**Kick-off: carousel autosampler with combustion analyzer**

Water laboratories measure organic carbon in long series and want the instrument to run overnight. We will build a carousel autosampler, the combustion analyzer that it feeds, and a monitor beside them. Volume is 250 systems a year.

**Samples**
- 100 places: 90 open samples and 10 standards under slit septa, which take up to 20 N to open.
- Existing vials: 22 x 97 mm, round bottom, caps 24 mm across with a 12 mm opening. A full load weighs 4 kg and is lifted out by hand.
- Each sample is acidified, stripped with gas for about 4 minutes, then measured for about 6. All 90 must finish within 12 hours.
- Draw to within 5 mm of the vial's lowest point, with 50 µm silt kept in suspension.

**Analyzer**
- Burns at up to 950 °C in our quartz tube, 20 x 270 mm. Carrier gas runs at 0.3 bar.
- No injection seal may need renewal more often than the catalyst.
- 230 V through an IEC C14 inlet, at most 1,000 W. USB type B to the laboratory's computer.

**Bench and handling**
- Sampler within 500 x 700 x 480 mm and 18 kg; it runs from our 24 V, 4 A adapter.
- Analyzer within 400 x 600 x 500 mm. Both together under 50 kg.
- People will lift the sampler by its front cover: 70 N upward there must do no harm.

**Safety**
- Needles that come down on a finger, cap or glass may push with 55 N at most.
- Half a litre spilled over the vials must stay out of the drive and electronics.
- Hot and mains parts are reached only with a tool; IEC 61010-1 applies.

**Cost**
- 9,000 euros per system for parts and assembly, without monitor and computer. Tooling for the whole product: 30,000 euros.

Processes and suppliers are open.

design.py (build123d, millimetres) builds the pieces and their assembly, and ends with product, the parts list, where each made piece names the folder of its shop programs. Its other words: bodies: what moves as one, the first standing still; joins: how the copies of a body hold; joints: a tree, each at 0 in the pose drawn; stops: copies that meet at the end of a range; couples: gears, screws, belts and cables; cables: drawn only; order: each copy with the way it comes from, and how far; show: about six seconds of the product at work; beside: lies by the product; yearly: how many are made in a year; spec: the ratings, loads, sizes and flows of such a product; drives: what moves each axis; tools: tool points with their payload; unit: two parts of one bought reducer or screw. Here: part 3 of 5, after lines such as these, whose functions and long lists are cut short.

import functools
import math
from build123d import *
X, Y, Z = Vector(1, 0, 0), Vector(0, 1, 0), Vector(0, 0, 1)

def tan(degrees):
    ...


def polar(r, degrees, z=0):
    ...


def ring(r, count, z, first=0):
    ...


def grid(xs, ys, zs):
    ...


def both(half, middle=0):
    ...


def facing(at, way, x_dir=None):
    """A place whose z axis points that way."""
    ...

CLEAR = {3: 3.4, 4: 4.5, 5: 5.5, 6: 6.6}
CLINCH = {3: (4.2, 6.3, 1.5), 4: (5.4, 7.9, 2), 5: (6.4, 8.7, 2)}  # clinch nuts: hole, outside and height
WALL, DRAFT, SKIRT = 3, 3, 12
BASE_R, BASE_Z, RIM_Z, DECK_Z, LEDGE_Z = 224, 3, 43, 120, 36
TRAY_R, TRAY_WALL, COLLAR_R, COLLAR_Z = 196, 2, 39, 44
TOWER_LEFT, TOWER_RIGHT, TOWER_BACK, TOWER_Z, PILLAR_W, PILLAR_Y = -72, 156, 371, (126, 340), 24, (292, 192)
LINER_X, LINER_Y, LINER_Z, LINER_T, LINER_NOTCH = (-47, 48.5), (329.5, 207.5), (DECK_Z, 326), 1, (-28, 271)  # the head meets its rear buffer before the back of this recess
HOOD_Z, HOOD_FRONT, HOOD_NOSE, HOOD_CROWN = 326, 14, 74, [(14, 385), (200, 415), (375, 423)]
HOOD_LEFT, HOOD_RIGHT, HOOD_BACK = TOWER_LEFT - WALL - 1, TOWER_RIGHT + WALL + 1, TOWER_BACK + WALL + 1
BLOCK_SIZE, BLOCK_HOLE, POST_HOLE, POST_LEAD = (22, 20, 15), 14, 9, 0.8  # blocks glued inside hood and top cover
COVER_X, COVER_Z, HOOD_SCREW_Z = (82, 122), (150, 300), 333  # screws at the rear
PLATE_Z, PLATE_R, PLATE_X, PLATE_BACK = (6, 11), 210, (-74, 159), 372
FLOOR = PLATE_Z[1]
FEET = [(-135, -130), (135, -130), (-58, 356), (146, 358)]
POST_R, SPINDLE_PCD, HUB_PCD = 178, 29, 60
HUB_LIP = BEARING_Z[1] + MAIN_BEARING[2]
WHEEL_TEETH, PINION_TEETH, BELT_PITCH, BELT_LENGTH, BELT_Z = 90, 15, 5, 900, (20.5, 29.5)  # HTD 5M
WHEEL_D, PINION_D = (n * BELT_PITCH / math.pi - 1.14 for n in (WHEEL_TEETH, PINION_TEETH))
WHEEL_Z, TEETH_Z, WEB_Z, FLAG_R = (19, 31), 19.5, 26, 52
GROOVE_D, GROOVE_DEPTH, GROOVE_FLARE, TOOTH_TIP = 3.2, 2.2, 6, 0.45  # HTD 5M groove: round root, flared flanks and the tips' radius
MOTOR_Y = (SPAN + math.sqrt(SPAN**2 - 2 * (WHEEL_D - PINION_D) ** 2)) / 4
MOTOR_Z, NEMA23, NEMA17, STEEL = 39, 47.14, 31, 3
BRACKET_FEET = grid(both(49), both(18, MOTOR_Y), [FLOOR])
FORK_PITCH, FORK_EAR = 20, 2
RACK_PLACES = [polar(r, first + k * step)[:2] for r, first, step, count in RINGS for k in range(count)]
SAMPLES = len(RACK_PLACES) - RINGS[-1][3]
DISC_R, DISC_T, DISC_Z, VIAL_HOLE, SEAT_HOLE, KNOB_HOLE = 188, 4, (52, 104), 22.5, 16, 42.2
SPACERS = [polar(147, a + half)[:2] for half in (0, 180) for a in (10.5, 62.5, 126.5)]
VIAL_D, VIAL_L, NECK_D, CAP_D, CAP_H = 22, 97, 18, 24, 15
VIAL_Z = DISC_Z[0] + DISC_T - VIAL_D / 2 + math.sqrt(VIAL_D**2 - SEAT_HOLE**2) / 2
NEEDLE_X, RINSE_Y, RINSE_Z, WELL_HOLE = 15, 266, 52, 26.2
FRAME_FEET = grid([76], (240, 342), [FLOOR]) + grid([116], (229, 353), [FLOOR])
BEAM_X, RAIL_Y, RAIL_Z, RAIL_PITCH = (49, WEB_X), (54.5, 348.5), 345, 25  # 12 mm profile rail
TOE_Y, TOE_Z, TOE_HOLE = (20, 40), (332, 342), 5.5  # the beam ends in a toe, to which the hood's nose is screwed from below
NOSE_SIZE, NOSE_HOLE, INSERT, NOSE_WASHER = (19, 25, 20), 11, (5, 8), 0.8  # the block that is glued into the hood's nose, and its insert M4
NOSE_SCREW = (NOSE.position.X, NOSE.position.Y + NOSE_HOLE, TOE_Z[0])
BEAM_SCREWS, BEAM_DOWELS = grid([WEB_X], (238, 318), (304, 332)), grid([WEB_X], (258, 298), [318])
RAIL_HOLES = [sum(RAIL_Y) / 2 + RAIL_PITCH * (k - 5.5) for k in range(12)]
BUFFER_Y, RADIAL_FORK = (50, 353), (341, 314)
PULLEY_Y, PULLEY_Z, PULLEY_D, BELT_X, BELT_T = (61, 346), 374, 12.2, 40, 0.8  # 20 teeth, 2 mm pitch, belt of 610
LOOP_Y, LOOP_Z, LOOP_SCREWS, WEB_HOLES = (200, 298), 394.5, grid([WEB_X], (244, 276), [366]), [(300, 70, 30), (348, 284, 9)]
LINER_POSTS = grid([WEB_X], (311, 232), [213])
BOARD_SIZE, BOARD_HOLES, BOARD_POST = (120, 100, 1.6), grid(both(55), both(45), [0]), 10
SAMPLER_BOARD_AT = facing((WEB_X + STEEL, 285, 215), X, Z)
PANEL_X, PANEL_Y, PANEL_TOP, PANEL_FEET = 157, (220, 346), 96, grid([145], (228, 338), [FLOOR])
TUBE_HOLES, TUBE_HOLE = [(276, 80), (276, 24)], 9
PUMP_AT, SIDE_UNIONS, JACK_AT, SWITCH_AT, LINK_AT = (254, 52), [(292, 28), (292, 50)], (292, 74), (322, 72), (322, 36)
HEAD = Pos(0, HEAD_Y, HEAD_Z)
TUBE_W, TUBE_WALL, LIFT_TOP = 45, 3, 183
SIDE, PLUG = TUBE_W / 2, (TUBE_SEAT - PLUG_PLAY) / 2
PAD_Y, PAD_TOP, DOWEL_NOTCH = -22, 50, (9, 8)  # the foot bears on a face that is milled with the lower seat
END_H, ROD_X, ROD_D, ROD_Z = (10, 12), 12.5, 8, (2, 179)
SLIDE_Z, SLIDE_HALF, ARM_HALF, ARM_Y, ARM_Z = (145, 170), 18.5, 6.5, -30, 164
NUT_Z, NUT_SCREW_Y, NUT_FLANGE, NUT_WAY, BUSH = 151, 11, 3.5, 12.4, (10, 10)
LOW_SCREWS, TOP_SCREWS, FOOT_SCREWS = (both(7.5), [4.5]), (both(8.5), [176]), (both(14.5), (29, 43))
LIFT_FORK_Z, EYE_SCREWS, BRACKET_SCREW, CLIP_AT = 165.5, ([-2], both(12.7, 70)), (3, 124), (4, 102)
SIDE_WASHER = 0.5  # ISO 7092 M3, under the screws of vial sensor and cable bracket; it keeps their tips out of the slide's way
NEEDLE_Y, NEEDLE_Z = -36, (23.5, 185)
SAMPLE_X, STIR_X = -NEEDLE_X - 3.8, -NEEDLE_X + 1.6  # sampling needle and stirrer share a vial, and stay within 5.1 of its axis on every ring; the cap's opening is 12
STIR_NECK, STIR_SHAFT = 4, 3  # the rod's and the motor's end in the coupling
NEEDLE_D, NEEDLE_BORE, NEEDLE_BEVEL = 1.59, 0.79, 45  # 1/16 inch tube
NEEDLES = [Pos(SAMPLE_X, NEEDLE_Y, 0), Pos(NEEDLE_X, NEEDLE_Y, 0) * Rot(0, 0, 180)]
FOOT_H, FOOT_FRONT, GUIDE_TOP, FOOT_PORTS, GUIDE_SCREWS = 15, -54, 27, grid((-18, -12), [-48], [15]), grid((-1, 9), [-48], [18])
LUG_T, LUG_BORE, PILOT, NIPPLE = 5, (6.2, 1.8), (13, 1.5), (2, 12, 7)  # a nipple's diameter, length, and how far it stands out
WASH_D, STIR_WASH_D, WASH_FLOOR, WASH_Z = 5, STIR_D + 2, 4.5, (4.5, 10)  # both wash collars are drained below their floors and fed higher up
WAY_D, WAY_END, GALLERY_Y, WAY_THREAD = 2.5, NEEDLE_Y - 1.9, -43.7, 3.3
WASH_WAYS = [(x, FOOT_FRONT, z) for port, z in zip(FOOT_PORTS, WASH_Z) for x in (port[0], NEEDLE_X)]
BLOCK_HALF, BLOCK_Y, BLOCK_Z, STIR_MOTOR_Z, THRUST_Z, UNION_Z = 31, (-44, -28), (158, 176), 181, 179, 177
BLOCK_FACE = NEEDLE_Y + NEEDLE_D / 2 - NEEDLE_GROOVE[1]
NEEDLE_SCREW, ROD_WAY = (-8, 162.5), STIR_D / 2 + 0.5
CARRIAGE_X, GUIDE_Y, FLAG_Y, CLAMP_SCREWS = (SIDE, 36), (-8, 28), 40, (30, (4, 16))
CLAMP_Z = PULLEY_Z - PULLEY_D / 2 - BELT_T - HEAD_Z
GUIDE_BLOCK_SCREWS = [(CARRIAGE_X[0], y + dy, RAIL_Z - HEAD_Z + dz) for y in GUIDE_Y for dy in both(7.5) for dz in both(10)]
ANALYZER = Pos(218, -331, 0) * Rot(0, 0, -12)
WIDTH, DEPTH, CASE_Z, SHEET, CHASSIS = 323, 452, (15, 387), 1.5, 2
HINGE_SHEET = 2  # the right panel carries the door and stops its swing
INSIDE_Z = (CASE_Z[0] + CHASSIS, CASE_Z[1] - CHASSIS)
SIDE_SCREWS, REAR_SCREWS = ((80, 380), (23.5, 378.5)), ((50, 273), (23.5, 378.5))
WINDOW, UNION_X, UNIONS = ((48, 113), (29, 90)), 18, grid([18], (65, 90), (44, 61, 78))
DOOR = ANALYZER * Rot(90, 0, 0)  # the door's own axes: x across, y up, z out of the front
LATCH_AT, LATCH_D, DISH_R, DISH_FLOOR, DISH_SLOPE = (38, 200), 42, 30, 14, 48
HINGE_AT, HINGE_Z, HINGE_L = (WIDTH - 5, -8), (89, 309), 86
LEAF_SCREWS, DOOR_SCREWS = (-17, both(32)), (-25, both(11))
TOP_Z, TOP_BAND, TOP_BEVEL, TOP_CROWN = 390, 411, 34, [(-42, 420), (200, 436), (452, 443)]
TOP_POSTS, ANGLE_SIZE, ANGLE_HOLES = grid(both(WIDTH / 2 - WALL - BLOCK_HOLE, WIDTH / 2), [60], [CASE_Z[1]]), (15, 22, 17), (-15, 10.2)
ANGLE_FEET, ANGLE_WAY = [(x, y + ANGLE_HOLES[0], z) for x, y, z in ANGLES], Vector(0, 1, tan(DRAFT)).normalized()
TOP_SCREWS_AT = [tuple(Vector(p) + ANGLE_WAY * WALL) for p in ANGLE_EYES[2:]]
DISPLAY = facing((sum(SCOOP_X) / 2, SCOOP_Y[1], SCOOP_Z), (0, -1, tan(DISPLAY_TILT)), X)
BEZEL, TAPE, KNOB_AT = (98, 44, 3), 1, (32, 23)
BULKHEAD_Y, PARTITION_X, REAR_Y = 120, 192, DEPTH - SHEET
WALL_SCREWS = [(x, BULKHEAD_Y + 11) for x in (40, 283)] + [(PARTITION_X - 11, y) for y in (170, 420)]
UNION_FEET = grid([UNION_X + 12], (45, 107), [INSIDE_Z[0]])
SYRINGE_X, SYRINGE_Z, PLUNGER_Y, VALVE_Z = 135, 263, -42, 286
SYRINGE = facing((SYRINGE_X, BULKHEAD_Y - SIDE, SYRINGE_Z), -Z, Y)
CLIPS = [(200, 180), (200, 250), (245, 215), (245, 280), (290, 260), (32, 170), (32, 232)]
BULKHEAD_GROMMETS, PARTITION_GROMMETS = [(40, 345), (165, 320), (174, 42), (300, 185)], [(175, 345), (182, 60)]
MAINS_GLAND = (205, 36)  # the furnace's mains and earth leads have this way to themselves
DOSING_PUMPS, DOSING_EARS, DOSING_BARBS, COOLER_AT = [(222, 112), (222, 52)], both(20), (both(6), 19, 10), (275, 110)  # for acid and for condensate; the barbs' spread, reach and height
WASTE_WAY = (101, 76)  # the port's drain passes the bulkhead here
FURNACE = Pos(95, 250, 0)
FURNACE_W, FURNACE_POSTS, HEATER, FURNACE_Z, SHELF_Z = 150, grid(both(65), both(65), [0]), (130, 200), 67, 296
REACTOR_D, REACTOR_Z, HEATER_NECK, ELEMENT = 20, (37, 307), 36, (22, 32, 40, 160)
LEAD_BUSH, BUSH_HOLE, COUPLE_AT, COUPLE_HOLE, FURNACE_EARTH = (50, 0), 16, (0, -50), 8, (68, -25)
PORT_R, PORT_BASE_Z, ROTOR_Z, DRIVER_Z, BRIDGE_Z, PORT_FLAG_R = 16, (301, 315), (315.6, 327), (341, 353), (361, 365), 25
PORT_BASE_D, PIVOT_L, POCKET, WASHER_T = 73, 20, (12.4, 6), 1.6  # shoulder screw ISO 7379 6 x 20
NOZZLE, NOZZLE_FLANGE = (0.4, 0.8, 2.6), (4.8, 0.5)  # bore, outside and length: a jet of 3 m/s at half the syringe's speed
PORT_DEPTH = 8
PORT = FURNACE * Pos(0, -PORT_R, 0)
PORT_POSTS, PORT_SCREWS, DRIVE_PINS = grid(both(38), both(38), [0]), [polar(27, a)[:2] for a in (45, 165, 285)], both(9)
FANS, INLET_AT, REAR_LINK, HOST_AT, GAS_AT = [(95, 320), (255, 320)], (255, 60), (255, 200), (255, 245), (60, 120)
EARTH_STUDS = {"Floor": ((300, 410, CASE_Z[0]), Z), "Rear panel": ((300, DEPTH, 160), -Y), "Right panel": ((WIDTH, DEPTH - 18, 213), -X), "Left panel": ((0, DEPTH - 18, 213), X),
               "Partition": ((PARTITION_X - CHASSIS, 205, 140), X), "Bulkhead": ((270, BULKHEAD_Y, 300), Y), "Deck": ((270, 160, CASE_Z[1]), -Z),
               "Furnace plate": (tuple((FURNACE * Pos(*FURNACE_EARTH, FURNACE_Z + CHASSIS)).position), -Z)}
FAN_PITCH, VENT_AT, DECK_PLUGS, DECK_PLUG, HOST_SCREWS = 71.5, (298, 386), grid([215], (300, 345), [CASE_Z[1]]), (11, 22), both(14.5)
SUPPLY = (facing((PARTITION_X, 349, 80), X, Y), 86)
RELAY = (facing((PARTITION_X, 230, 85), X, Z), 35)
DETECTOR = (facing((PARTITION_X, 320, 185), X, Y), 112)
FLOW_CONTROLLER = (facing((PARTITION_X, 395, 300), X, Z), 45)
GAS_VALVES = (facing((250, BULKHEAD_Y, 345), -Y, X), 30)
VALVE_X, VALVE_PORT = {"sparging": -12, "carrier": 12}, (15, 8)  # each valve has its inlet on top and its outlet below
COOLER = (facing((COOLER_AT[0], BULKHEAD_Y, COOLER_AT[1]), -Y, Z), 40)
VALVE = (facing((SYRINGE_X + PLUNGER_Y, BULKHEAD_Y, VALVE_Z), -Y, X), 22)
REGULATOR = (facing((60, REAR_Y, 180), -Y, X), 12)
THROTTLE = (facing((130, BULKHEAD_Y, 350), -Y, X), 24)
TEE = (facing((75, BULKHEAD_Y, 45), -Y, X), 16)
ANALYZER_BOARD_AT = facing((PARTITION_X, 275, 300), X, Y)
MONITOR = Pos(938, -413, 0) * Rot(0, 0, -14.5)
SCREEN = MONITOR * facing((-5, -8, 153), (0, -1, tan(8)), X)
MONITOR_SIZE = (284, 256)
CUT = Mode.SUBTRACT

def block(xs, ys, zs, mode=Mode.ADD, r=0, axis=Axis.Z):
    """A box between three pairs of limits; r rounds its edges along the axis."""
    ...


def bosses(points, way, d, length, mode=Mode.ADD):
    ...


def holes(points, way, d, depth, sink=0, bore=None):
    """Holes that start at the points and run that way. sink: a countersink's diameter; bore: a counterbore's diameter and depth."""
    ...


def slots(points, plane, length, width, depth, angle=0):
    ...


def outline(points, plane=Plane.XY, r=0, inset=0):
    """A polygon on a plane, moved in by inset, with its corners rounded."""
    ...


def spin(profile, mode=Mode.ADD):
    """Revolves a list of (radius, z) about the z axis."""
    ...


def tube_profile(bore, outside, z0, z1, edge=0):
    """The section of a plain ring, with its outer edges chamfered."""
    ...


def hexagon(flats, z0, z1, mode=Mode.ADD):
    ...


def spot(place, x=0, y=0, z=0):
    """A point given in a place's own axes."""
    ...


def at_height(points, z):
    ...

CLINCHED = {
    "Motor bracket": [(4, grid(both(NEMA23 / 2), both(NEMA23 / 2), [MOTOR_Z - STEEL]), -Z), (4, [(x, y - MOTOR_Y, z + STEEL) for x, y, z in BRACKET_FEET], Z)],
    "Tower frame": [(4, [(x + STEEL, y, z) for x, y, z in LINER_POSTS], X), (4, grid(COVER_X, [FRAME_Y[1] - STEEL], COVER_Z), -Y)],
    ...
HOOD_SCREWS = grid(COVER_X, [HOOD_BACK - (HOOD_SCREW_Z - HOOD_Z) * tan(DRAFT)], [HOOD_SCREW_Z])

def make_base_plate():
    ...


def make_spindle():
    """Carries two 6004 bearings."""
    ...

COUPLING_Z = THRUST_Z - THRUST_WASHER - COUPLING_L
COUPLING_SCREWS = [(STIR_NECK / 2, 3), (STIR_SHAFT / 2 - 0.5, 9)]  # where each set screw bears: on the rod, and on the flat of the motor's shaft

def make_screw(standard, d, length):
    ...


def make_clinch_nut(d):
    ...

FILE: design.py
def make_insert():
    with BuildPart() as part:
        spin(tube_profile(4, INSERT[0], -INSERT[1], 0))
    return part.part


@functools.cache
def make_spacer(d, length, stud):
    with BuildPart() as part:
        hexagon({3: 5.5, 4: 7, 5: 8}[d], 0, length)
        bosses([(0, 0, 0)], -Z, d, stud)
        holes([(0, 0, length)], -Z, d, min(length - 2, 12))
    return part.part


@functools.cache
def make_rubber_foot(d, high, stud_d, stud):
    with BuildPart() as part:
        spin([(0, -high), (d / 2 - 1.5, -high), (d / 2, 1.5 - high), (d / 2, 0), (stud_d / 2, 0), (stud_d / 2, stud), (0, stud)])
    return part.part


@functools.cache
def make_o_ring(bore, cord):
    with BuildPart() as part:
        Torus((bore + cord) / 2, cord / 2)
    return part.part


def make_flag_rod():
    with BuildPart() as part:
        spin(tube_profile(0, 3, -35, 0, 0.3))
    return part.part


def make_shoulder_screw():
    with BuildPart() as part:
        spin([(0, -9.5), (2.5, -9.5), (2.5, 0), (2.99, 0), (2.99, PIVOT_L), (5, PIVOT_L), (5, PIVOT_L + 4.5), (0, PIVOT_L + 4.5)])
        hexagon(3, PIVOT_L + 2, PIVOT_L + 4.5, CUT)
    return part.part


@functools.cache
def make_grommet(hole, bore, sheet):
    r, lip = hole / 2, hole - bore / 2
    with BuildPart() as part:
        spin([(bore / 2, -2), (lip, -2), (lip, 0), (r, 0), (r, sheet), (lip, sheet), (lip, sheet + 2), (bore / 2, sheet + 2)])
    return part.part


@functools.cache
def make_strip(length, width, thickness):
    with BuildPart() as part:
        block((0, width), (0, length), (0, thickness))
    return part.part


# ================================================================ bought drives
def stepper_case(side, length, pilot, shaft, room):
    """The front face lies at z = 0, and the shaft points up."""
    cut = side * 0.1
    extrude(outline([p for a, b in ((1, 1), (-1, 1), (-1, -1), (1, -1)) for p in [(a * side / 2, b * (side / 2 - cut)), (a * (side / 2 - cut), b * side / 2)][::a * b]]), -length)
    bosses([(0, 0, 0)], Z, *pilot)
    holes([(0, 0, pilot[1])], -Z, shaft + 0.1, length - 2)
    holes([(0, 0, -8)], -Z, room + 0.4, length - 16)


def stepper_rotor(length, shaft, room, reach, flat=0):
    bosses([(0, 0, 4 - length)], Z, shaft, length - 4 + reach)
    bosses([(0, 0, -8.05)], -Z, room, length - 16.1)
    if flat:
        block((-shaft, 0.5 - shaft / 2), both(shaft), (reach - flat, reach), CUT)


@functools.cache
def make_nema17(shaft=5, length=40):
    with BuildPart() as part:
        stepper_case(42.3, length, (22, 2), shaft, 22)
        holes(grid(both(NEMA17 / 2), both(NEMA17 / 2), [0]), -Z, 3, 4.5)
    return part.part


@functools.cache
def make_nema17_rotor(shaft=5, length=40):
    with BuildPart() as part:
        stepper_rotor(length, shaft, 22, 24, 20)
    return part.part


def make_nema23():
    with BuildPart() as part:
        stepper_case(56.4, 56, (38.1, 1.6), 6.35, 30)
        for x, y, _ in grid(both(28.2), both(28.2), [0]):
            block(both(9.5, x), both(9.5, y), (-56, -5), CUT)
        block(both(28.2), both(28.2), (-5, 0), r=4)
        holes([(0, 0, 0)], -Z, 6.45, 5)
        holes(grid(both(NEMA23 / 2), both(NEMA23 / 2), [0]), -Z, 5, 5)
    return part.part


def make_nema23_rotor():
    with BuildPart() as part:
        stepper_rotor(56, 6.35, 30, 20.6, 18)
    return part.part


@functools.cache
def make_lead_screw():
    """The motor's own shaft, Tr8 x 4, with a journal at its end."""
    with BuildPart() as part:
        stepper_rotor(40, 8, 22, LIFT_TOP - END_H[0] - 0.5)
        bosses([(0, 0, LIFT_TOP - END_H[0] - 0.5)], Z, 5, 5.5)
    return part.part


@functools.cache
def make_lead_nut():
    with BuildPart() as part:
        with BuildSketch():
            SlotOverall(30, 12, rotation=90)
        extrude(amount=-NUT_FLANGE)
        spin([(0, 0), (6, 0), (6, 14.2), (5.2, 15), (0, 15)])
        holes([(0, 0, -NUT_FLANGE)], Z, 8.05, 19)
        holes(grid([0], both(NUT_SCREW_Y), [0]), -Z, CLEAR[3], NUT_FLANGE)
    return part.part


def toothed_pulley(d, teeth, width, flange, groove):
    spin([(0, 0), (flange / 2, 0), (flange / 2, 0.8), (d / 2, 0.8), (d / 2, width - 0.8), (flange / 2, width - 0.8), (flange / 2, width), (0, width)])
    holes(ring(d / 2 - groove / 6, teeth, 0.8), Z, groove, width - 1.6)


def make_pinion():
    with BuildPart() as part:
        toothed_pulley(PINION_D, PINION_TEETH, 12, 28, GROOVE_D)
        bosses([(0, 0, 12)], Z, 16, 6)
        holes([(0, 0, 0)], Z, 6.35, 18)
        holes([(8, 0, 15)], -X, 3, 8)
    return part.part


def make_radial_pulley():
    with BuildPart() as part:
        toothed_pulley(PULLEY_D, 20, 8.6, 16, 1.1)
        bosses([(0, 0, 8.6)], Z, 14, 7)
        holes([(0, 0, 0)], Z, 5, 16)
        holes([(7, 0, 12.1)], -X, 3, 7)
    return part.part


def make_idler():
    with BuildPart() as part:
        toothed_pulley(PULLEY_D, 20, 8.6, 16, 1.1)
        holes([(0, 0, 0)], Z, 8.05, 8.6)
    return part.part


def make_idler_axle():
    with BuildPart() as part:
        spin([(2.55, -1), (5, -1), (5, -0.1), (4, -0.1), (4, 8.7), (5, 8.7), (5, BEAM_X[0] - BELT_X + 4.3), (2.55, BEAM_X[0] - BELT_X + 4.3)])
    return part.part


def make_belt(d1, d2, distance, t, width):
    """Runs round two wheels on the y axis."""
    lean = math.degrees(math.asin((d1 - d2) / 2 / distance))
    with BuildPart() as part:
        for grow, mode in ((t, Mode.ADD), (0, CUT)):
            a, b = Vector(polar(d1 / 2 + grow, lean)), Vector(polar(d2 / 2 + grow, lean)) + Y * distance
            with BuildSketch() as loop:
                with BuildLine():
                    ThreePointArc((-a.X, a.Y), (0, -d1 / 2 - grow), a)
                    Line(a, b)
                    ThreePointArc(b, (0, distance + d2 / 2 + grow), (-b.X, b.Y))
                    Line((-b.X, b.Y), (-a.X, a.Y))
                make_face()
            extrude(amount=width, mode=mode)
    return part.part


def rail_section(grow):
    """MGN12: 12 wide and 8 high, with a race on each side."""
    half = [(6 + grow, 0), (6 + grow, 4 + grow), (5 + grow, 5), (6 + grow, 6 - grow), (6 + grow, 8 + grow)]
    return outline(half + [(-x, z) for x, z in half[::-1]], Plane.XZ)


def make_rail():
    with BuildPart() as part:
        extrude(rail_section(0), RAIL_Y[1] - RAIL_Y[0], dir=Y)
        holes([(0, y - RAIL_Y[0], 8) for y in RAIL_HOLES], -Z, 3.5, 8, bore=(6, 4.5))
    return part.part


@functools.cache
def make_guide_block():
    with BuildPart() as part:
        block(both(13.5), both(17.35), (3, 13))
        extrude(rail_section(0.03), 20, both=True, mode=CUT)
        holes(grid(both(10), both(7.5), [13]), -Z, 3, 3.5)
    return part.part


def make_stirrer_motor():
    with BuildPart() as part:
        spin([(STIR_SHAFT / 2 + 0.05, 0), (6, 0), (6, 26), (0, 26), (0, 12.1), (3.1, 12.1), (3.1, 3.9), (STIR_SHAFT / 2 + 0.05, 3.9)])
    return part.part


def make_stirrer_shaft():
    with BuildPart() as part:
        spin([(0, -8), (STIR_SHAFT / 2, -8), (STIR_SHAFT / 2, 4), (3, 4), (3, 12), (0, 12)])
        block((COUPLING_SCREWS[1][0], STIR_SHAFT), both(STIR_SHAFT), (-8, -3), CUT)
    return part.part


# ================================================================ bought electrics and fluid parts
@functools.cache
def make_fork_sensor():
    with BuildPart() as part:
        block(both(13.5), both(3), (0, FORK_EAR), r=2)
        block(both(6.7), both(3), (0, 12))
        block(both(3), both(3), (5, 12), CUT)
        holes(grid(both(FORK_PITCH / 2), [0], [0]), Z, 3.2, FORK_EAR)
    return part.part


def make_vial_sensor():
    """Its lens looks down on the caps through the lid's opening; its lamp is in front."""
    z = sum(EYE_SCREWS[1]) / 2
    with BuildPart() as part:
        block((-SIDE - 10.8, -SIDE), (-19, 1), both(15.5, z), r=1.5, axis=Axis.X)
        holes(grid([-SIDE], *EYE_SCREWS), -X, 3.2, 11)
        bosses([(-SIDE - 5.4, -19, z - 3)], -Y, 4, 1)
        bosses([(-SIDE - 5.4, -9, z - 15.5)], -Z, 7, 0.5)
        holes(grid([-SIDE - 5.4], [-19], both(10, z)), Y, 2.5, 1)
    return part.part


def make_cable_clip():
    with BuildPart() as part:
        block(both(6), both(7), (0, 2), r=1)
        block(both(6), both(1.5), (2, 10), r=2, axis=Axis.Y)
        holes([(0, -2, 5.5)], Y, 5, 4)
    return part.part


@functools.cache
def make_tube_nut(tube=1.6):
    """Flangeless nut M6, with its ferrule."""
    with BuildPart() as part:
        spin([(tube / 2, -PORT_DEPTH), (2.4, -PORT_DEPTH), (2.4, 2 - PORT_DEPTH), (3, 2 - PORT_DEPTH), (3, 1), (4, 1), (4, 9), (tube / 2, 9)])
    return part.part


@functools.cache
def make_union(tube):
    """The two tubes butt on a web that has their bore."""
    with BuildPart() as part:
        spin([(0, -18), (3.3, -18), (3.3, -10), (4, -10), (4, 5), (5.5, 5), (5.5, 15.5), (4.5, 17), (0, 17)])
        hexagon(11, 0, 3)
        holes([(0, 0, -18)], Z, tube / 2, 35, bore=(tube, 17))
        holes([(0, 0, 17)], -Z, tube, 17)
        holes(ring(5.9, 8, 7), Z, 2, 10)
    return part.part


@functools.cache
def make_needle_union():
    seat = NEEDLE_Z[1] - UNION_Z
    with BuildPart() as part:
        spin(tube_profile(NEEDLE_BORE, 7, 0, 2 * seat + 2, 0.5))
        holes([(0, 0, 0)], Z, NEEDLE_D, seat)
        holes([(0, 0, seat + 2)], Z, 1.6, seat)
    return part.part


def make_nozzle():
    """The ferrule clamps its flange; its tip hangs free, just above the sliding face."""
    (bore, outside, length), (flange, t) = NOZZLE, NOZZLE_FLANGE
    with BuildPart() as part:
        spin([(bore / 2, -length), (outside / 2, -length), (outside / 2, 0), (flange / 2, 0), (flange / 2, t), (bore / 2, t)])
    return part.part


def make_check_valve():
    """Its stem goes into the vessel's port."""
    with BuildPart() as part:
        spin([(1.6, -24), (4.5, -24), (4.5, -17), (6, -16), (6, -2), (1.6, 0), (1.6, 6), (0.8, 6), (0.8, -18), (1.6, -18)])
    return part.part


def make_gland():
    with BuildPart() as part:
        hexagon(19, 0, 3.5)
        spin([(0, -8), (8, -8), (8, 7), (10.5, 7), (10.5, 20), (7.5, 25), (0, 25)])
        holes([(0, 0, -8)], Z, 7.4, 33)
    return part.part


def make_lead_bush():
    """Its flange lies between the furnace's plate and the insulation."""
    r = BUSH_HOLE / 2
    with BuildPart() as part:
        spin([(0, -12), (r - 1, -12), (r - 0.1, -11), (r - 0.1, 0), (r + 2, 0), (r + 2, 2), (0, 2)])
        holes(grid(both(3), [0], [-12]), Z, 3.3, 14)
    return part.part


@functools.cache
def make_deck_plug():
    """A socket that snaps into the deck, with its plug."""
    width, length = DECK_PLUG
    with BuildPart() as part:
        block(both(width / 2), both(length / 2), (-12, 14))
        block(both(width / 2 + 2), both(length / 2 + 2), (0, 1.5), r=1)
        block((width / 2, width / 2 + 2), both(2.5), (4, 13))
        barbs = [(s * x, z) for s in (1, -1) for x, z in [(width / 2, -8), (width / 2 + 0.7, -CHASSIS - 0.6), (width / 2 + 0.7, -CHASSIS - 0.05)][::s]]
        extrude(outline(barbs, Plane.XZ), 3, both=True)
    return part.part


def make_host_socket():
    with BuildPart() as part:
        block(both(19), both(6), (-5, 0), r=3)
        block(both(8), both(8), (-20, 0), r=1)
        block(both(4.3), both(3.9), (-9, 0), CUT)
        block(both(2.8), both(1.6), (-9, -1))
        holes(grid(HOST_SCREWS, [0], [0]), -Z, 3, 5)
    return part.part


@functools.cache
def make_pump():
    with BuildPart() as part:
        with BuildSketch():
            SlotOverall(58, 16)
        extrude(amount=3)
        spin([(0, -44), (14, -44), (14, 0), (20, 0), (20, 21), (17, 24), (0, 24)])
        bosses(grid(both(8), [0], (11, 19)), -Y, 2, 24)
        holes(grid(both(25), [0], [0]), Z, CLEAR[3], 3)
    return part.part


@functools.cache
def make_dosing_pump():
    spread, reach, high = DOSING_BARBS
    with BuildPart() as part:
        with BuildSketch():
            SlotOverall(48, 14)
        extrude(amount=3)
        spin([(0, -35), (10, -35), (10, 0), (15, 0), (15, 15), (13, 17), (0, 17)])
        bosses(grid(spread, [0], [high]), -Y, 2, reach)
        holes(grid(DOSING_EARS, [0], [0]), Z, CLEAR[3], 3)
    return part.part


@functools.cache
def make_d_sub():
    with BuildPart() as part:
        block(both(15.4), both(6.25), (-4, 0), r=1)
        block(both(8.5), both(4.2), (-10, 7), r=2)
        holes(grid(both(12.5), [0], [0]), -Z, 3, 4)
    return part.part


def make_jack():
    with BuildPart() as part:
        spin([(0, -13), (3.25, -13), (3.25, -8), (4, -8), (4, 0), (5, 0), (5, 2), (2.8, 2), (2.8, -7), (0, -7)])
    return part.part


def make_switch():
    with BuildPart() as part:
        block(both(9.5), both(6.35), (-11, 0))
        block(both(3.9), both(2.4), (-17.1, -11))
        block(both(10.5), both(7.5), (0, 2))
        extrude(outline([(-8.3, 2), (8.3, 2), (8.3, 5), (-8.3, 3)], Plane.XZ), 5, both=True)
    return part.part


def make_mains_inlet():
    with BuildPart() as part:
        block(both(23.5), both(13.8), (-28, 0))
        block(both(25), both(15.5), (0, 2.5), r=2)
        block((-21, 3), both(9), (-14, 2.5), CUT, 2)
        block((10, 20), both(8), (2.5, 5))
    return part.part


def eared(unit, length, width, high, hole=CLEAR[4]):
    """A unit's case, with an ear at each end."""
    block(both(unit[1] + 5), both(7), (0, 2), r=2)
    block(both(length / 2), both(width / 2), (0, high), r=2)
    holes(grid(both(unit[1]), [0], [0]), Z, hole, 2)


def make_supply():
    with BuildPart() as part:
        eared(SUPPLY, 159, 97, 30)
        block((-80, -64), both(40), (14, 30), CUT)
        for x in range(-50, 70, 12):
            block(both(2, x), both(38), (29, 30), CUT)
    return part.part


def make_relay():
    with BuildPart() as part:
        eared(RELAY, 58, 45, 28)
        holes(grid(both(22), both(13), [28]), -Z, 9, 6)
    return part.part


def make_detector():
    with BuildPart() as part:
        eared(DETECTOR, 210, 70, 12)
        bosses([(-70, 0, 30)], X, 24, 140)
        for x in both(85):
            block(both(17, x), both(25), (12, 50), r=3)
        bosses(grid(both(55), [0], [30]), Z, 9, 22)
        holes(grid(both(55), [0], [52]), -Z, 3.2, 8)
    return part.part


def make_flow_controller():
    with BuildPart() as part:
        eared(FLOW_CONTROLLER, 76, 26, 25)
        block(both(30), both(12), (25, 85), r=2)
    return part.part


def make_gas_valves():
    half, high = VALVE_PORT
    with BuildPart() as part:
        eared(GAS_VALVES, 48, 2 * half, 2 * high)
        bosses(grid(VALVE_X.values(), [0], [2 * high]), Z, 19, 32)
        holes(grid(VALVE_X.values(), [half], [high]), -Y, 1, 2 * half, bore=(3.2, 8))
        holes(grid(VALVE_X.values(), [-half], [high]), Y, 1.6, 8)
    return part.part


def make_cooler():
    with BuildPart() as part:
        eared(COOLER, 66, 54, 34)
        block(both(28), both(23), (-42, 0))
        for y in range(-18, 19, 6):
            block(both(28), both(1.8, y), (-42, -8), CUT)
        block(both(23), both(23), (-57, -42), r=3)  # its fan
        spin(tube_profile(22, 44, -57, -44), CUT)
    return part.part


def make_throttle():
    with BuildPart() as part:
        eared(THROTTLE, 36, 20, 22)
        bosses([(0, 0, 22)], Z, 12, 16)
        for side in (-1, 1):
            holes([(side * 18, 0, 12)], X * -side, 3.2, 8)
    return part.part


def make_tee():
    with BuildPart() as part:
        eared(TEE, 20, 14, 14)
        holes([(-10, 0, 8)], X, 3.2, 20)
        holes([(0, 7, 8)], -Y, 1.6, 7)
    return part.part


def make_regulator():
    with BuildPart() as part:
        block(both(18), both(18), (0, 30), r=2)
        holes(grid(both(REGULATOR[1]), [0], [0]), Z, 4, 8)
        bosses([(0, 0, 30)], Z, 28, 36)
    return part.part


def make_valve():
    with BuildPart() as part:
        eared(VALVE, 32, 32, 36)
        bosses([(0, 0, 0)], -Z, 28, 45)
        holes([(0, -16, SIDE)], Y, 6, 6)
    return part.part


def make_barrel():
    """2.5 ml over a stroke of 60."""
    with BuildPart() as part:
        spin([(3.65, -80), (5.5, -80), (5.5, 0), (3, 0), (3, 5.5), (0.8, 5.5), (0.8, -8), (3.65, -8)])
    return part.part


def make_plunger():
    with BuildPart() as part:
        spin([(0, -5), (1.5, -5), (1.5, 0), (4, 0), (4, 3), (2, 3), (2, 80), (3.63, 80), (3.63, 88), (0, 88)])
    return part.part

@functools.cache
def make_fan():
    with BuildPart() as part:
        block(both(40), both(40), (0, 25), r=4)
        spin(tube_profile(32, 76, 3, 25), CUT)
        for a in range(0, 360, 90):
            extrude(outline([polar(r, a + da)[:2] for r, da in ((15, 12), (39, 5), (39, 85), (15, 78))]), 3, mode=CUT)
        holes(grid(both(FAN_PITCH / 2), both(FAN_PITCH / 2), [0]), Z, 4, 25)
    return part.part


@functools.cache
def make_pipe_clip():
    with BuildPart() as part:
        block(both(8), both(7), (0, 12))
        bosses([(0, -7, 24)], Y, 31, 14)
        holes([(0, -7, 24)], Y, 26, 14)
        block(both(11), both(7), (28, 45), CUT)
        holes([(0, 0, 14)], -Z, CLEAR[4], 14, bore=(8.5, 10))
    return part.part


@functools.cache
def make_cartridge(length, arms=()):
    """Each end has a screw cap that grips a 3.2 tube; arms: each side port's height and tube."""
    end = length / 2
    with BuildPart() as part:
        half = [(1.6, end + 12), (4.5, end + 12), (4.5, end + 3), (13, end - 4)]
        inner = [(11.5, end - 5), (1, end + 3), (1, end + 6), (1.6, end + 6)]
        spin(inner + half + [(r, -z) for r, z in (inner + half)[::-1]])
        for z, tube in arms:
            bosses([(0, -11.5, z)], -Y, 8, 11.5)
            holes([(0, -23, z)], Y, tube / 2, 23, bore=(tube, 6))
    return part.part


def make_heater():
    """The winding, in its ceramic tube."""
    with BuildPart() as part:
        spin(tube_profile(*ELEMENT))
    return part.part


def make_insulation():
    with BuildPart() as part:
        spin(tube_profile(ELEMENT[0], HEATER[0], 0, HEATER[1]))
        spin(tube_profile(ELEMENT[0], HEATER_NECK - 0.4, -4, HEATER[1] + 4))
        spin(tube_profile(*ELEMENT), CUT)
        holes([(*LEAD_BUSH, 0)], Z, BUSH_HOLE + 4.2, 2)
        bosses([(*COUPLE_AT, 0)], -Z, COUPLE_HOLE - 0.4, 12)  # the thermocouple's sleeve
    return part.part


# ================================================================ bought glassware, hardware and monitor
@functools.cache
def make_vial():
    r, neck = VIAL_D / 2, NECK_D / 2
    with BuildPart() as part:
        with BuildSketch(Plane.XZ):
            with BuildLine():
                RadiusArc((0, 0), (r, r), -r)
                Polyline((r, r), (r, VIAL_L - 17), (neck, VIAL_L - 13), (neck, VIAL_L), (neck - 2, VIAL_L), (neck - 2, VIAL_L - 14), (r - 1.2, VIAL_L - 18), (r - 1.2, r))
                RadiusArc((r - 1.2, r), (0, 1.2), r - 1.2)
                Line((0, 1.2), (0, 0))
            make_face()
        revolve(axis=Axis.Z)
    return part.part


@functools.cache
def make_cap(septum):
    """z = 0 on the vial's lip. A sample's cap is open, for stirring and sparging; a standard's holds a white septum."""
    r, neck, under = CAP_D / 2, NECK_D / 2, 1.5 * septum
    with BuildPart() as part:
        spin([(neck, 3 - CAP_H), (r, 3 - CAP_H), (r, 2.2), (r - 0.8, 3), (6, 3), (6, under), (neck, under)])
    return part.part


@functools.cache
def make_septum():
    with BuildPart() as part:
        spin([(0, 0), (8.8, 0), (8.8, 1.5), (5.9, 1.5), (5.9, 2.8), (0, 2.8)])
        for angle in (0, 90):
            slots([(0, 0)], Plane.XY, 10, 0.1, 2.8, angle)
    return part.part


@functools.cache
def make_hinge_fixed():
    """Both halves are built about the pin, as they lie when the door is shut."""
    with BuildPart() as part:
        bosses([(0, 0, -HINGE_L / 2)], Z, 5, HINGE_L)
        block((-14, -7.5), (4, -HINGE_AT[1]), both(HINGE_L / 2))
        for side in (-1, 1):
            bosses([(0, 0, side * 20)], Z * side, 12, HINGE_L / 2 - 20)
            block((-23, 0), (4, -HINGE_AT[1]), (side * 20, side * HINGE_L / 2))
        holes(grid([LEAF_SCREWS[0]], [4], LEAF_SCREWS[1]), Y, 4, 4)
    return part.part


@functools.cache
def make_hinge_moving():
    face = -DISH_FLOOR - HINGE_AT[1]
    with BuildPart() as part:
        bosses([(0, 0, -19.9)], Z, 12, 39.8)
        block((-32, 0), (face, face + 4), both(19.9))
        holes([(0, 0, -20)], Z, 5.1, 40)
        holes(grid([DOOR_SCREWS[0]], [face], DOOR_SCREWS[1]), Y, CLEAR[4], 4)
    return part.part


def make_latch():
    """z = 0 on the dish's floor."""
    with BuildPart() as part:
        spin([(6.05, -13), (LATCH_D / 2, -13), (LATCH_D / 2, 0), (26, 0), (26, 1), (23, 3), (19, 3), (19, -10), (6.05, -10)])
    return part.part


def make_latch_handle():
    with BuildPart() as part:
        spin([(0, -15.5), (8, -15.5), (8, -13.1), (6, -13.1), (6, -9.9), (18.8, -9.9), (18.8, 2.5), (0, 2.5)])
        with BuildSketch(Plane.XY.offset(-7)):
            Circle(14.5)
            with Locations((-17, 0)):
                RectangleRounded(26, 18, 7, mode=CUT)
        extrude(amount=10, mode=CUT)
        with BuildSketch(Plane.XY.offset(0.5)):  # seam between the folding ring and the cheeks of its hinge
            with Locations(*grid([-17], both(16), [0])):
                RectangleRounded(20, 15, 5)
                RectangleRounded(18.4, 13.4, 4.2, mode=CUT)
        extrude(amount=2, mode=CUT)
        block(both(4), both(4), (-17.4, -15.5))
        holes([(0, 0, -17.4)], Z, 5, 9)
    return part.part


def make_display():
    with BuildPart() as part:
        block(both(45), (6, 44), (0, 1.5), r=1)
        block(both(38), (11, 23), (-11, 0), r=2)
        block((-39, 17), (14, 38), (1.2, 1.5), CUT)
        holes([(*KNOB_AT, 0)], Z, 6.1, 2)
        bosses([(*KNOB_AT, 0)], Z, 12, 3)
        holes([(*KNOB_AT, 0.4)], Z, 6.1, 3, bore=(8.2, 1.6))
    return part.part


def make_encoder_shaft():
    with BuildPart() as part:
        spin([(0, 0.45), (4, 0.45), (4, 1.95), (3, 1.95), (3, 10.5), (0, 10.5)])
        block(both(3), (2.5, 3), (4, 11), CUT)
    return part.part


def make_monitor_stand():
    with BuildPart() as part:
        with BuildSketch() as plan:
            with BuildLine():
                ThreePointArc((-122, -52), (0, -76), (122, -52))
                Polyline((122, -52), (130, 84), (42, 104), (-42, 104), (-130, 84), (-122, -52))
            make_face()
            fillet(plan.vertices(), 30)
        extrude(amount=4)
        extrude(part.faces().sort_by(Axis.Z)[-1], 9, taper=35)
        # A shallow dish with sloping sides follows the rim.
        with BuildSketch(Plane.XY.offset(13)) as dish:
            with BuildLine():
                ThreePointArc((-108, -40), (0, -62), (108, -40))
                Polyline((108, -40), (113, 52), (-113, 52), (-108, -40))
            make_face()
            fillet(dish.vertices(), 16)
        extrude(amount=-3, taper=60, mode=CUT)
        block(both(39), (80, 134), (4, 32), r=4)
        extrude(outline([(94, 34), (136, 42), (96, 170), (66, 235), (30, 235), (30, 190), (48, 150)], Plane.YZ, 10), 33, both=True)
        # The arm's fork turns on a tongue.
        block(both(18), (70, 104), (32, 66), CUT)
        block(both(17), (88, 124), (22, 64), r=9, axis=Axis.X)
        add(MONITOR.inverse() * SCREEN * make_monitor_back(), mode=CUT)
    return part.part


@functools.cache
def make_monitor_back():
    w, h = MONITOR_SIZE
    with BuildPart() as part:
        block(both(w / 2), (0, h), (-20, -8), r=5)
        block(both(w / 2 - 8), (28, h - 26), (-40, -20), r=8)
    return part.part


def make_monitor_bezel():
    w, h = MONITOR_SIZE
    with BuildPart() as part:
        block(both(w / 2), (0, h), (-8, 0), r=5)
        block(both(w / 2 - 13), (22, h - 14), (-8, 0), CUT)
        block(both(w / 2 - 6), (15, h - 7), (-8, -2), CUT)
        for x in range(-24, 25, 16):  # buttons
            block(both(7.2, x), (2.5, 5.5), (0, 1), r=1)
    return part.part


def make_monitor_screen():
    w, h = MONITOR_SIZE
    with BuildPart() as part:
        block(both(w / 2 - 8), (17, h - 9), (-8, -2.5))
    return part.part


# ================================================================ places
LIFTS = [HEAD, ANALYZER * SYRINGE]
FURNACE_AT, PORT_AT, DISPLAY_AT, LATCH = ANALYZER * FURNACE, ANALYZER * PORT, ANALYZER * DISPLAY, DOOR * Pos(*LATCH_AT, DISH_FLOOR)
HINGES = [ANALYZER * Pos(*HINGE_AT, z) for z in HINGE_Z]
BOARDS = [place * Pos(0, 0, BOARD_POST) for place in (SAMPLER_BOARD_AT, ANALYZER * ANALYZER_BOARD_AT)]


def on(points, way=Z, *frames, x_dir=None):
    """Places at the points, looking that way, in each of the frames."""
    return [frame * facing(p, way, x_dir) for frame in frames or [Location()] for p in points]


def on_ears(*units):
    return [place for unit in units for place in on(grid(both(unit[1]), [0], [2]), Z, ANALYZER * unit[0])]


VIALS = [Pos(x, y, VIAL_Z) for x, y in RACK_PLACES]
BOTTLES = [Pos(x, RINSE_Y, RINSE_Z) for x in both(NEEDLE_X)]
CAPS = [place * Pos(0, 0, VIAL_L) for place in VIALS[:SAMPLES] + BOTTLES]
STANDARD_CAPS = [place * Pos(0, 0, VIAL_L) for place in VIALS[SAMPLES:]]
COVER_BLOCKS = [Pos(HOOD_LEFT + WALL + (TOWER_Z[1] - HOOD_Z) * tan(DRAFT), 352, TOWER_Z[1]), Pos(HOOD_RIGHT - WALL - (TOWER_Z[1] - HOOD_Z) * tan(DRAFT), 230, TOWER_Z[1]) * Rot(0, 0, 180),
                *[ANALYZER * Pos(x, y, TOP_Z) * Rot(0, 0, 180 * (x > WIDTH / 2)) * Pos(-BLOCK_HOLE, 0, 0) for x, y, _ in TOP_POSTS]]
FORKS = [Pos(FLAG_R, 0, FLOOR), facing((BEAM_X[0], *RADIAL_FORK), -X, Z), *on([(0, SIDE + FORK_EAR, LIFT_FORK_Z)], -Y, *LIFTS, x_dir=X),
         *[PORT_AT * facing(polar(PORT_FLAG_R, a, BRIDGE_Z[0]), -Z, polar(1, a)) for a in (180, 270)]]
PUMP, DOSING = facing((PANEL_X, *PUMP_AT), X, Z), [facing((x, BULKHEAD_Y, z), -Y, -Z) for x, z in DOSING_PUMPS]
DOSING_PLACES = [ANALYZER * place for place in DOSING]
LEAD_NUTS = [HEAD * Pos(0, 0, SLIDE_Z[0] + NUT_FLANGE), LIFTS[1] * Pos(0, 0, NUT_Z)]
D_SUBS = [facing((PANEL_X - CHASSIS, *LINK_AT), X, Z), ANALYZER * facing((REAR_LINK[0], REAR_Y, REAR_LINK[1]), Y, X)]
# Unions for 1.6 tube: the sampler's two, then sample, sparging gas and water; for 3.2 tube: waste, acid, condensate and carrier gas
FINE_UNIONS = on([(PANEL_X, y, z) for y, z in SIDE_UNIONS], X) + on([UNIONS[k] for k in (2, 4, 5)], -X, ANALYZER, x_dir=Y)
WIDE_UNIONS = on([UNIONS[k] for k in (0, 1, 3)], -X, ANALYZER, x_dir=Y) + on([(GAS_AT[0], DEPTH, GAS_AT[1])], Y, ANALYZER)
UNION_NUTS = [place * facing((0, 0, -t), -Z, X) for place, t in zip(FINE_UNIONS + WIDE_UNIONS, [CHASSIS] * 8 + [SHEET])]
HOST, MAINS_WAY = ANALYZER * facing((HOST_AT[0], REAR_Y, HOST_AT[1]), Y, X), ANALYZER * facing((PARTITION_X, *MAINS_GLAND), X, Y)
NEEDLE_CLAMPS = [HEAD * Pos(0, BLOCK_FACE - CHASSIS / 2 - NEEDLE_Y, 0) * place for place in NEEDLES]
VESSEL = ANALYZER * Pos(CLIPS[0][0], BULKHEAD_Y - 24, 215)
CLIP_PLACES = on([(x, BULKHEAD_Y, z) for x, z in CLIPS], -Y, ANALYZER, x_dir=X)
GROMMETS = on([(x, BULKHEAD_Y, z) for x, z in BULKHEAD_GROMMETS], Y, ANALYZER) + on([(PARTITION_X, y, z) for y, z in PARTITION_GROMMETS], -X, ANALYZER)
TUBE_GROMMETS = on([(PANEL_X, y, z) for y, z in TUBE_HOLES], -X) + on([(*VENT_AT, CASE_Z[0])], Z, ANALYZER) + on([(WASTE_WAY[0], BULKHEAD_Y, WASTE_WAY[1])], Y, ANALYZER)
CAROUSEL_MOTOR, RADIAL_MOTOR = facing((0, MOTOR_Y, MOTOR_Z), -Z, -X), facing((BEAM_X[1], PULLEY_Y[1], PULLEY_Z), -X, -Z)
LIFT_MOTORS, PORT_MOTOR = on([(0, 0, LIFT_TOP)], -Z, *LIFTS, x_dir=X), PORT_AT * facing((0, 0, BRIDGE_Z[1]), -Z, X)
PINION, RADIAL_PULLEY, IDLER = Pos(0, MOTOR_Y, WHEEL_Z[0]), *[facing((BELT_X - 4.3, y, PULLEY_Z), X, Z) for y in PULLEY_Y[::-1]]
STIRRER, KNOB = HEAD * Pos(STIR_X, NEEDLE_Y, STIR_MOTOR_Z) * Rot(0, 0, -90), DISPLAY_AT * Pos(*KNOB_AT, TAPE + BEZEL[2])
COUPLING = STIRRER * Pos(0, 0, COUPLING_Z - STIR_MOTOR_Z)
FAN_PLACES = on([(x, REAR_Y, z) for x, z in FANS], -Y, ANALYZER, x_dir=X)
SHEET_FRAMES = {"Motor bracket": Pos(0, MOTOR_Y, 0), "Tower frame": Location(), "Socket panel": Location()}
CLINCH_NUTS = {size: [(sheet, row, place) for sheet, rows in CLINCHED.items() for row, (d, points, way) in enumerate(rows) if d == size
                      for place in on(points, way, SHEET_FRAMES.get(sheet, ANALYZER))] for size in CLINCH}
STUDS = [ANALYZER * facing(*stud) for stud in EARTH_STUDS.values()]
LUGS = [place * Pos(0, 0, {"Left panel": SHEET, "Rear panel": SHEET, "Right panel": HINGE_SHEET}.get(sheet, CHASSIS)) for sheet, place in zip(EARTH_STUDS, STUDS)]
MOTOR_SQUARE = (both(NEMA17 / 2), both(NEMA17 / 2))
CAP_SCREW, BUTTON, SUNK, GRUB = "ISO4762", "ISO7380", "ISO10642", "ISO4026"

# Each kind of screw: standard, thread, length and places. Those in metal that turns or travels are set with thread locker, and the wash plugs with sealant.
SCREWS = {
    "Spindle screw": (BUTTON, 5, 10, on(ring(SPINDLE_PCD / 2, 4, PLATE_Z[0], 45), -Z)),
    "Spindle cap screw": (SUNK, 5, 12, [Pos(0, 0, HUB_LIP + 4)]),
    "Wheel screw": (SUNK, 4, 20, on(ring(HUB_PCD / 2, 3, WHEEL_Z[0] - 1, 60), -Z)),
    "Platter screw": (SUNK, 4, 12, on(ring(HUB_PCD / 2, 3, DISC_Z[0]))),
    "Lower boss screw": (SUNK, 4, 12, on(ring(HUB_PCD / 2, 3, DISC_Z[0], 30), -Z)),
    "Upper boss screw": (BUTTON, 4, 12, on(ring(HUB_PCD / 2, 3, DISC_Z[1] + DISC_T, 30))),
    "Lower spacer screw": (SUNK, 3, 10, on(at_height(SPACERS, DISC_Z[0]), -Z)),
    "Upper spacer screw": (BUTTON, 3, 10, on(at_height(SPACERS, DISC_Z[1] + DISC_T))),
    "Fork screw": (CAP_SCREW, 3, 6, on(grid(both(FORK_PITCH / 2), [0], [FORK_EAR]), Z, *FORKS[:2])),
    "Port fork screw": (CAP_SCREW, 3, 5, on(grid(both(FORK_PITCH / 2), [0], [FORK_EAR]), Z, *FORKS[4:])),
    "Lift fork screw": (CAP_SCREW, 3, 5, on(grid(both(FORK_PITCH / 2), [0], [0]), -Z, *FORKS[2:4])),
    "Pinion screw": (GRUB, 3, 5, [PINION * facing((6.35 / 2 - 0.5 + 5, 0, 15), X)]),
    "Carousel motor screw": (CAP_SCREW, 4, 12, on(grid(both(NEMA23 / 2), both(NEMA23 / 2), [-5]), -Z, CAROUSEL_MOTOR)),
    "Bracket screw": (BUTTON, 4, 12, on(at_height(BRACKET_FEET, PLATE_Z[0]), -Z)),
    "Frame screw": (CAP_SCREW, 5, 8, on(at_height(FRAME_FEET, FLOOR + STEEL))),
    "Board screw": (CAP_SCREW, 3, 6, on(at_height(BOARD_HOLES, BOARD_SIZE[2]), Z, *BOARDS)),
    "Panel screw": (BUTTON, 4, 6, on(at_height(PANEL_FEET, FLOOR + CHASSIS))),
    "Pump screw": (CAP_SCREW, 3, 8, on(grid(both(25), [0], [3]), Z, PUMP) + on(grid(DOSING_EARS, [0], [3]), Z, *DOSING_PLACES)),
    "Socket screw": (CAP_SCREW, 3, 6, [screw for place, t in zip(D_SUBS, (CHASSIS, SHEET)) for screw in on(grid(both(12.5), [0], [t]), Z, place)] + on(grid(HOST_SCREWS, [0], [SHEET]), Z, HOST)),
    "Tray screw": (BUTTON, 4, 12, on(ring(POST_R, 6, LEDGE_Z + TRAY_WALL + 0.8))),
    "Liner screw": (BUTTON, 4, 6, on([(LINER_X[1] - LINER_T / 2, y, z) for _, y, z in LINER_POSTS], -X)),
    "Rail screw": (CAP_SCREW, 3, 10, on(grid([BEAM_X[0] - 3.5], [*RAIL_HOLES[::2], RAIL_HOLES[-1]], [RAIL_Z]), -X)),
    "Carriage screw": (CAP_SCREW, 3, 12, on([(x + 4.5, y, z) for x, y, z in GUIDE_BLOCK_SCREWS], -X, HEAD)),
    "Pulley screw": (GRUB, 3, 4, [RADIAL_PULLEY * facing((6, 0, 12.1), X)]),
    "Radial motor screw": (CAP_SCREW, 3, 10, on(grid(*MOTOR_SQUARE, [6.5]), Z, RADIAL_MOTOR)),
    "Idler screw": (BUTTON, 5, 30, [IDLER * facing((0, 0, -1), -Z)]),
    "Clamp screw": (CAP_SCREW, 3, 8, on(grid([CLAMP_SCREWS[0]], CLAMP_SCREWS[1], [CLAMP_Z + 4]), Z, HEAD)),
    "Loop bracket screw": (BUTTON, 4, 8, on([(x + SHEET, y, z) for x, y, z in LOOP_SCREWS], X)),
    "Beam screw": (CAP_SCREW, 5, 12, on([(x + STEEL, y, z) for x, y, z in BEAM_SCREWS], X)),
    "Lift motor screw": (CAP_SCREW, 3, 12, on(grid(*MOTOR_SQUARE, [END_H[1] - 3.5]), Z, *LIFT_MOTORS)),
    "Nut screw": (CAP_SCREW, 3, 10, on(grid([0], both(NUT_SCREW_Y), [-NUT_FLANGE]), -Z, LEAD_NUTS[1])),
    "Nut plate screw": (BUTTON, 3, 6, on(grid([0], both(NUT_SCREW_Y), [0]), Z, LEAD_NUTS[0])),
    "Tube screw": (BUTTON, 3, 8, on(grid([-SIDE], *LOW_SCREWS), -X, *LIFTS) + on(grid([SIDE], *LOW_SCREWS), X, HEAD)),
    "Foot screw": (BUTTON, 3, 6, on(grid(FOOT_SCREWS[0], [PAD_Y - LUG_T + LUG_BORE[1]], FOOT_SCREWS[1]), -Y, HEAD)),
    "Wash plug": (GRUB, 3, 2.5, on(WASH_WAYS, -Y, HEAD) + [plug for side in (-1, 1) for plug in on(grid([side * SIDE], [GALLERY_Y], WASH_Z), X * side, HEAD)]),
    "Guide screw": (CAP_SCREW, 3, 10, on(GUIDE_SCREWS, Z, HEAD)),
    "Needle block screw": (CAP_SCREW, 3, 14, on(grid(both(3.5), [BLOCK_FACE], [ARM_Z]), -Y, HEAD)),
    "Needle screw": (BUTTON, 3, 8, [facing(Vector(spot(clamp, NEEDLE_SCREW[0], 0, NEEDLE_SCREW[1])) - Y * CHASSIS / 2, -Y) for clamp in NEEDLE_CLAMPS]),
    "Stirrer screw": (GRUB, 3, 6, [STIRRER * facing((0, 12, 6), Y)]),
    "Coupling screw": (GRUB, 2, 2, on([(x + 2, 0, z) for x, z in COUPLING_SCREWS], X, COUPLING)),
    "Vial sensor screw": (CAP_SCREW, 3, 14, on(grid([-SIDE - 10.8 - SIDE_WASHER], *EYE_SCREWS), -X, HEAD)),
    "Cable bracket screw": (BUTTON, 3, 5, on([(-SIDE - SHEET - SIDE_WASHER, *BRACKET_SCREW)], -X, HEAD)),
    "Head screw": (CAP_SCREW, 4, 55, on(grid([-SIDE - SHEET], *TOP_SCREWS), -X, HEAD)),
    "Tower cover screw": (BUTTON, 4, 10, on(grid(COVER_X, [TOWER_BACK], COVER_Z), Y)),
    "Hood screw": (SUNK, 3, 12, on(HOOD_SCREWS, Y)),
    "Nose screw": (CAP_SCREW, 4, 30, on(at_height([NOSE_SCREW], TOE_Z[0] - NOSE_WASHER), -Z)),
    "Fitting plate screw": (BUTTON, 4, 8, on(at_height(UNION_FEET, INSIDE_Z[0] + CHASSIS), Z, ANALYZER)),
    "Reactor socket screw": (BUTTON, 4, 8, on(grid(both(14), [0], [CASE_Z[0]]), -Z, FURNACE_AT)),
    "Leg screw": (BUTTON, 5, 10, on(at_height(FURNACE_POSTS, CASE_Z[0]), -Z, FURNACE_AT)),
    "Shelf screw": (BUTTON, 5, 12, on(at_height(FURNACE_POSTS, PORT_BASE_Z[0]), Z, FURNACE_AT)),
    "Port base screw": (CAP_SCREW, 4, 10, on(at_height(PORT_SCREWS, SHELF_Z), -Z, PORT_AT)),
    "Port motor screw": (CAP_SCREW, 3, 8, on(grid(*MOTOR_SQUARE, [4]), Z, PORT_MOTOR)),
    "Driver screw": (GRUB, 4, 8, on([(-10, 0, DRIVER_Z[0] + 7)], -X, PORT_AT)),
    "Bridge screw": (BUTTON, 5, 12, on(at_height(PORT_POSTS, BRIDGE_Z[1]), Z, PORT_AT)),
    "Syringe drive screw": (CAP_SCREW, 4, 50, on(grid([-SIDE], *TOP_SCREWS), -X, LIFTS[1])),
    "Syringe tube screw": (BUTTON, 3, 10, on(grid([SIDE + CHASSIS], *LOW_SCREWS), X, LIFTS[1])),
    "Holder screw": (CAP_SCREW, 3, 30, on(grid(both(3.5), [PLUNGER_Y - 8], [ARM_Z]), -Y, LIFTS[1])),
    "Clip screw": (BUTTON, 4, 10, on([(0, 0, 4)], Z, *CLIP_PLACES)),
    "Wet part screw": (BUTTON, 4, 8, on_ears(VALVE, COOLER, GAS_VALVES, THROTTLE, TEE)),
    "Electrics screw": (BUTTON, 4, 8, on_ears(SUPPLY, RELAY, DETECTOR, FLOW_CONTROLLER)),
    "Regulator screw": (BUTTON, 4, 8, on(grid(both(REGULATOR[1]), [0], [-SHEET]), -Z, ANALYZER * REGULATOR[0])),
    "Fan screw": (BUTTON, 4, 12, on(grid(both(FAN_PITCH / 2), both(FAN_PITCH / 2), [-SHEET]), -Z, *FAN_PLACES)),
    "Floor screw": (BUTTON, 4, 8, on(at_height(WALL_SCREWS, CASE_Z[0]), -Z, ANALYZER)),
    "Deck screw": (BUTTON, 4, 8, on(at_height(WALL_SCREWS, CASE_Z[1]), Z, ANALYZER)),
    "Cover angle screw": (BUTTON, 4, 8, on(at_height(ANGLE_FEET, CASE_Z[1] + CHASSIS), Z, ANALYZER)),
    "Top cover screw": (SUNK, 4, 8, on(TOP_SCREWS_AT, ANGLE_WAY, ANALYZER)),
    "Rear screw": (BUTTON, 4, 6, on(grid(REAR_SCREWS[0], [DEPTH], REAR_SCREWS[1]), Y, ANALYZER)),
    "Left screw": (BUTTON, 4, 6, on(grid([0], *SIDE_SCREWS), -X, ANALYZER)),
    "Right screw": (BUTTON, 4, 6, on(grid([WIDTH], *SIDE_SCREWS), X, ANALYZER)),
    "Door screw": (BUTTON, 4, 12, on(grid([DOOR_SCREWS[0]], [4 - DISH_FLOOR - HINGE_AT[1]], DOOR_SCREWS[1]), Y, *HINGES)),
    "Hinge screw": (BUTTON, 4, 6, on(grid([LEAF_SCREWS[0]], [HINGE_SHEET - HINGE_AT[1]], LEAF_SCREWS[1]), Y, *HINGES)),
    "Tongue screw": (BUTTON, 5, 8, [LATCH * facing((0, 0, -17.5), -Z)]),
    "Knob screw": (GRUB, 3, 5, [KNOB * facing((0, 7.5, 7.2), Y)]),
}
WASHER_SCREWS = ("Vial sensor screw", "Cable bracket screw")
SIDE_WASHERS = [place * Pos(0, 0, -SIDE_WASHER) for name in WASHER_SCREWS for place in SCREWS[name][3]]


def screws(name):
    return [place * make_screw(*SCREWS[name][:3]) for place in SCREWS[name][3]]


def clinch_nuts(d):
    return [place * make_clinch_nut(d) for _, _, place in CLINCH_NUTS[d]]


def several(piece, places):
    return [place * piece for place in places]


if __name__ == "__main__":
    assembly = Compound(children=[
        Pos(0, 0, 0) * make_base_plate(),  # Base plate-1
        *several(make_rubber_foot(20, 6, 5, 5), on(at_height(FEET, PLATE_Z[0]))),  # Sampler foot
        *several(make_spacer(4, LEDGE_Z - WALL - FLOOR, 5), on(ring(POST_R, 6, FLOOR))),  # Tray post
        Pos(0, 0, 0) * make_spindle(),  # Spindle-1
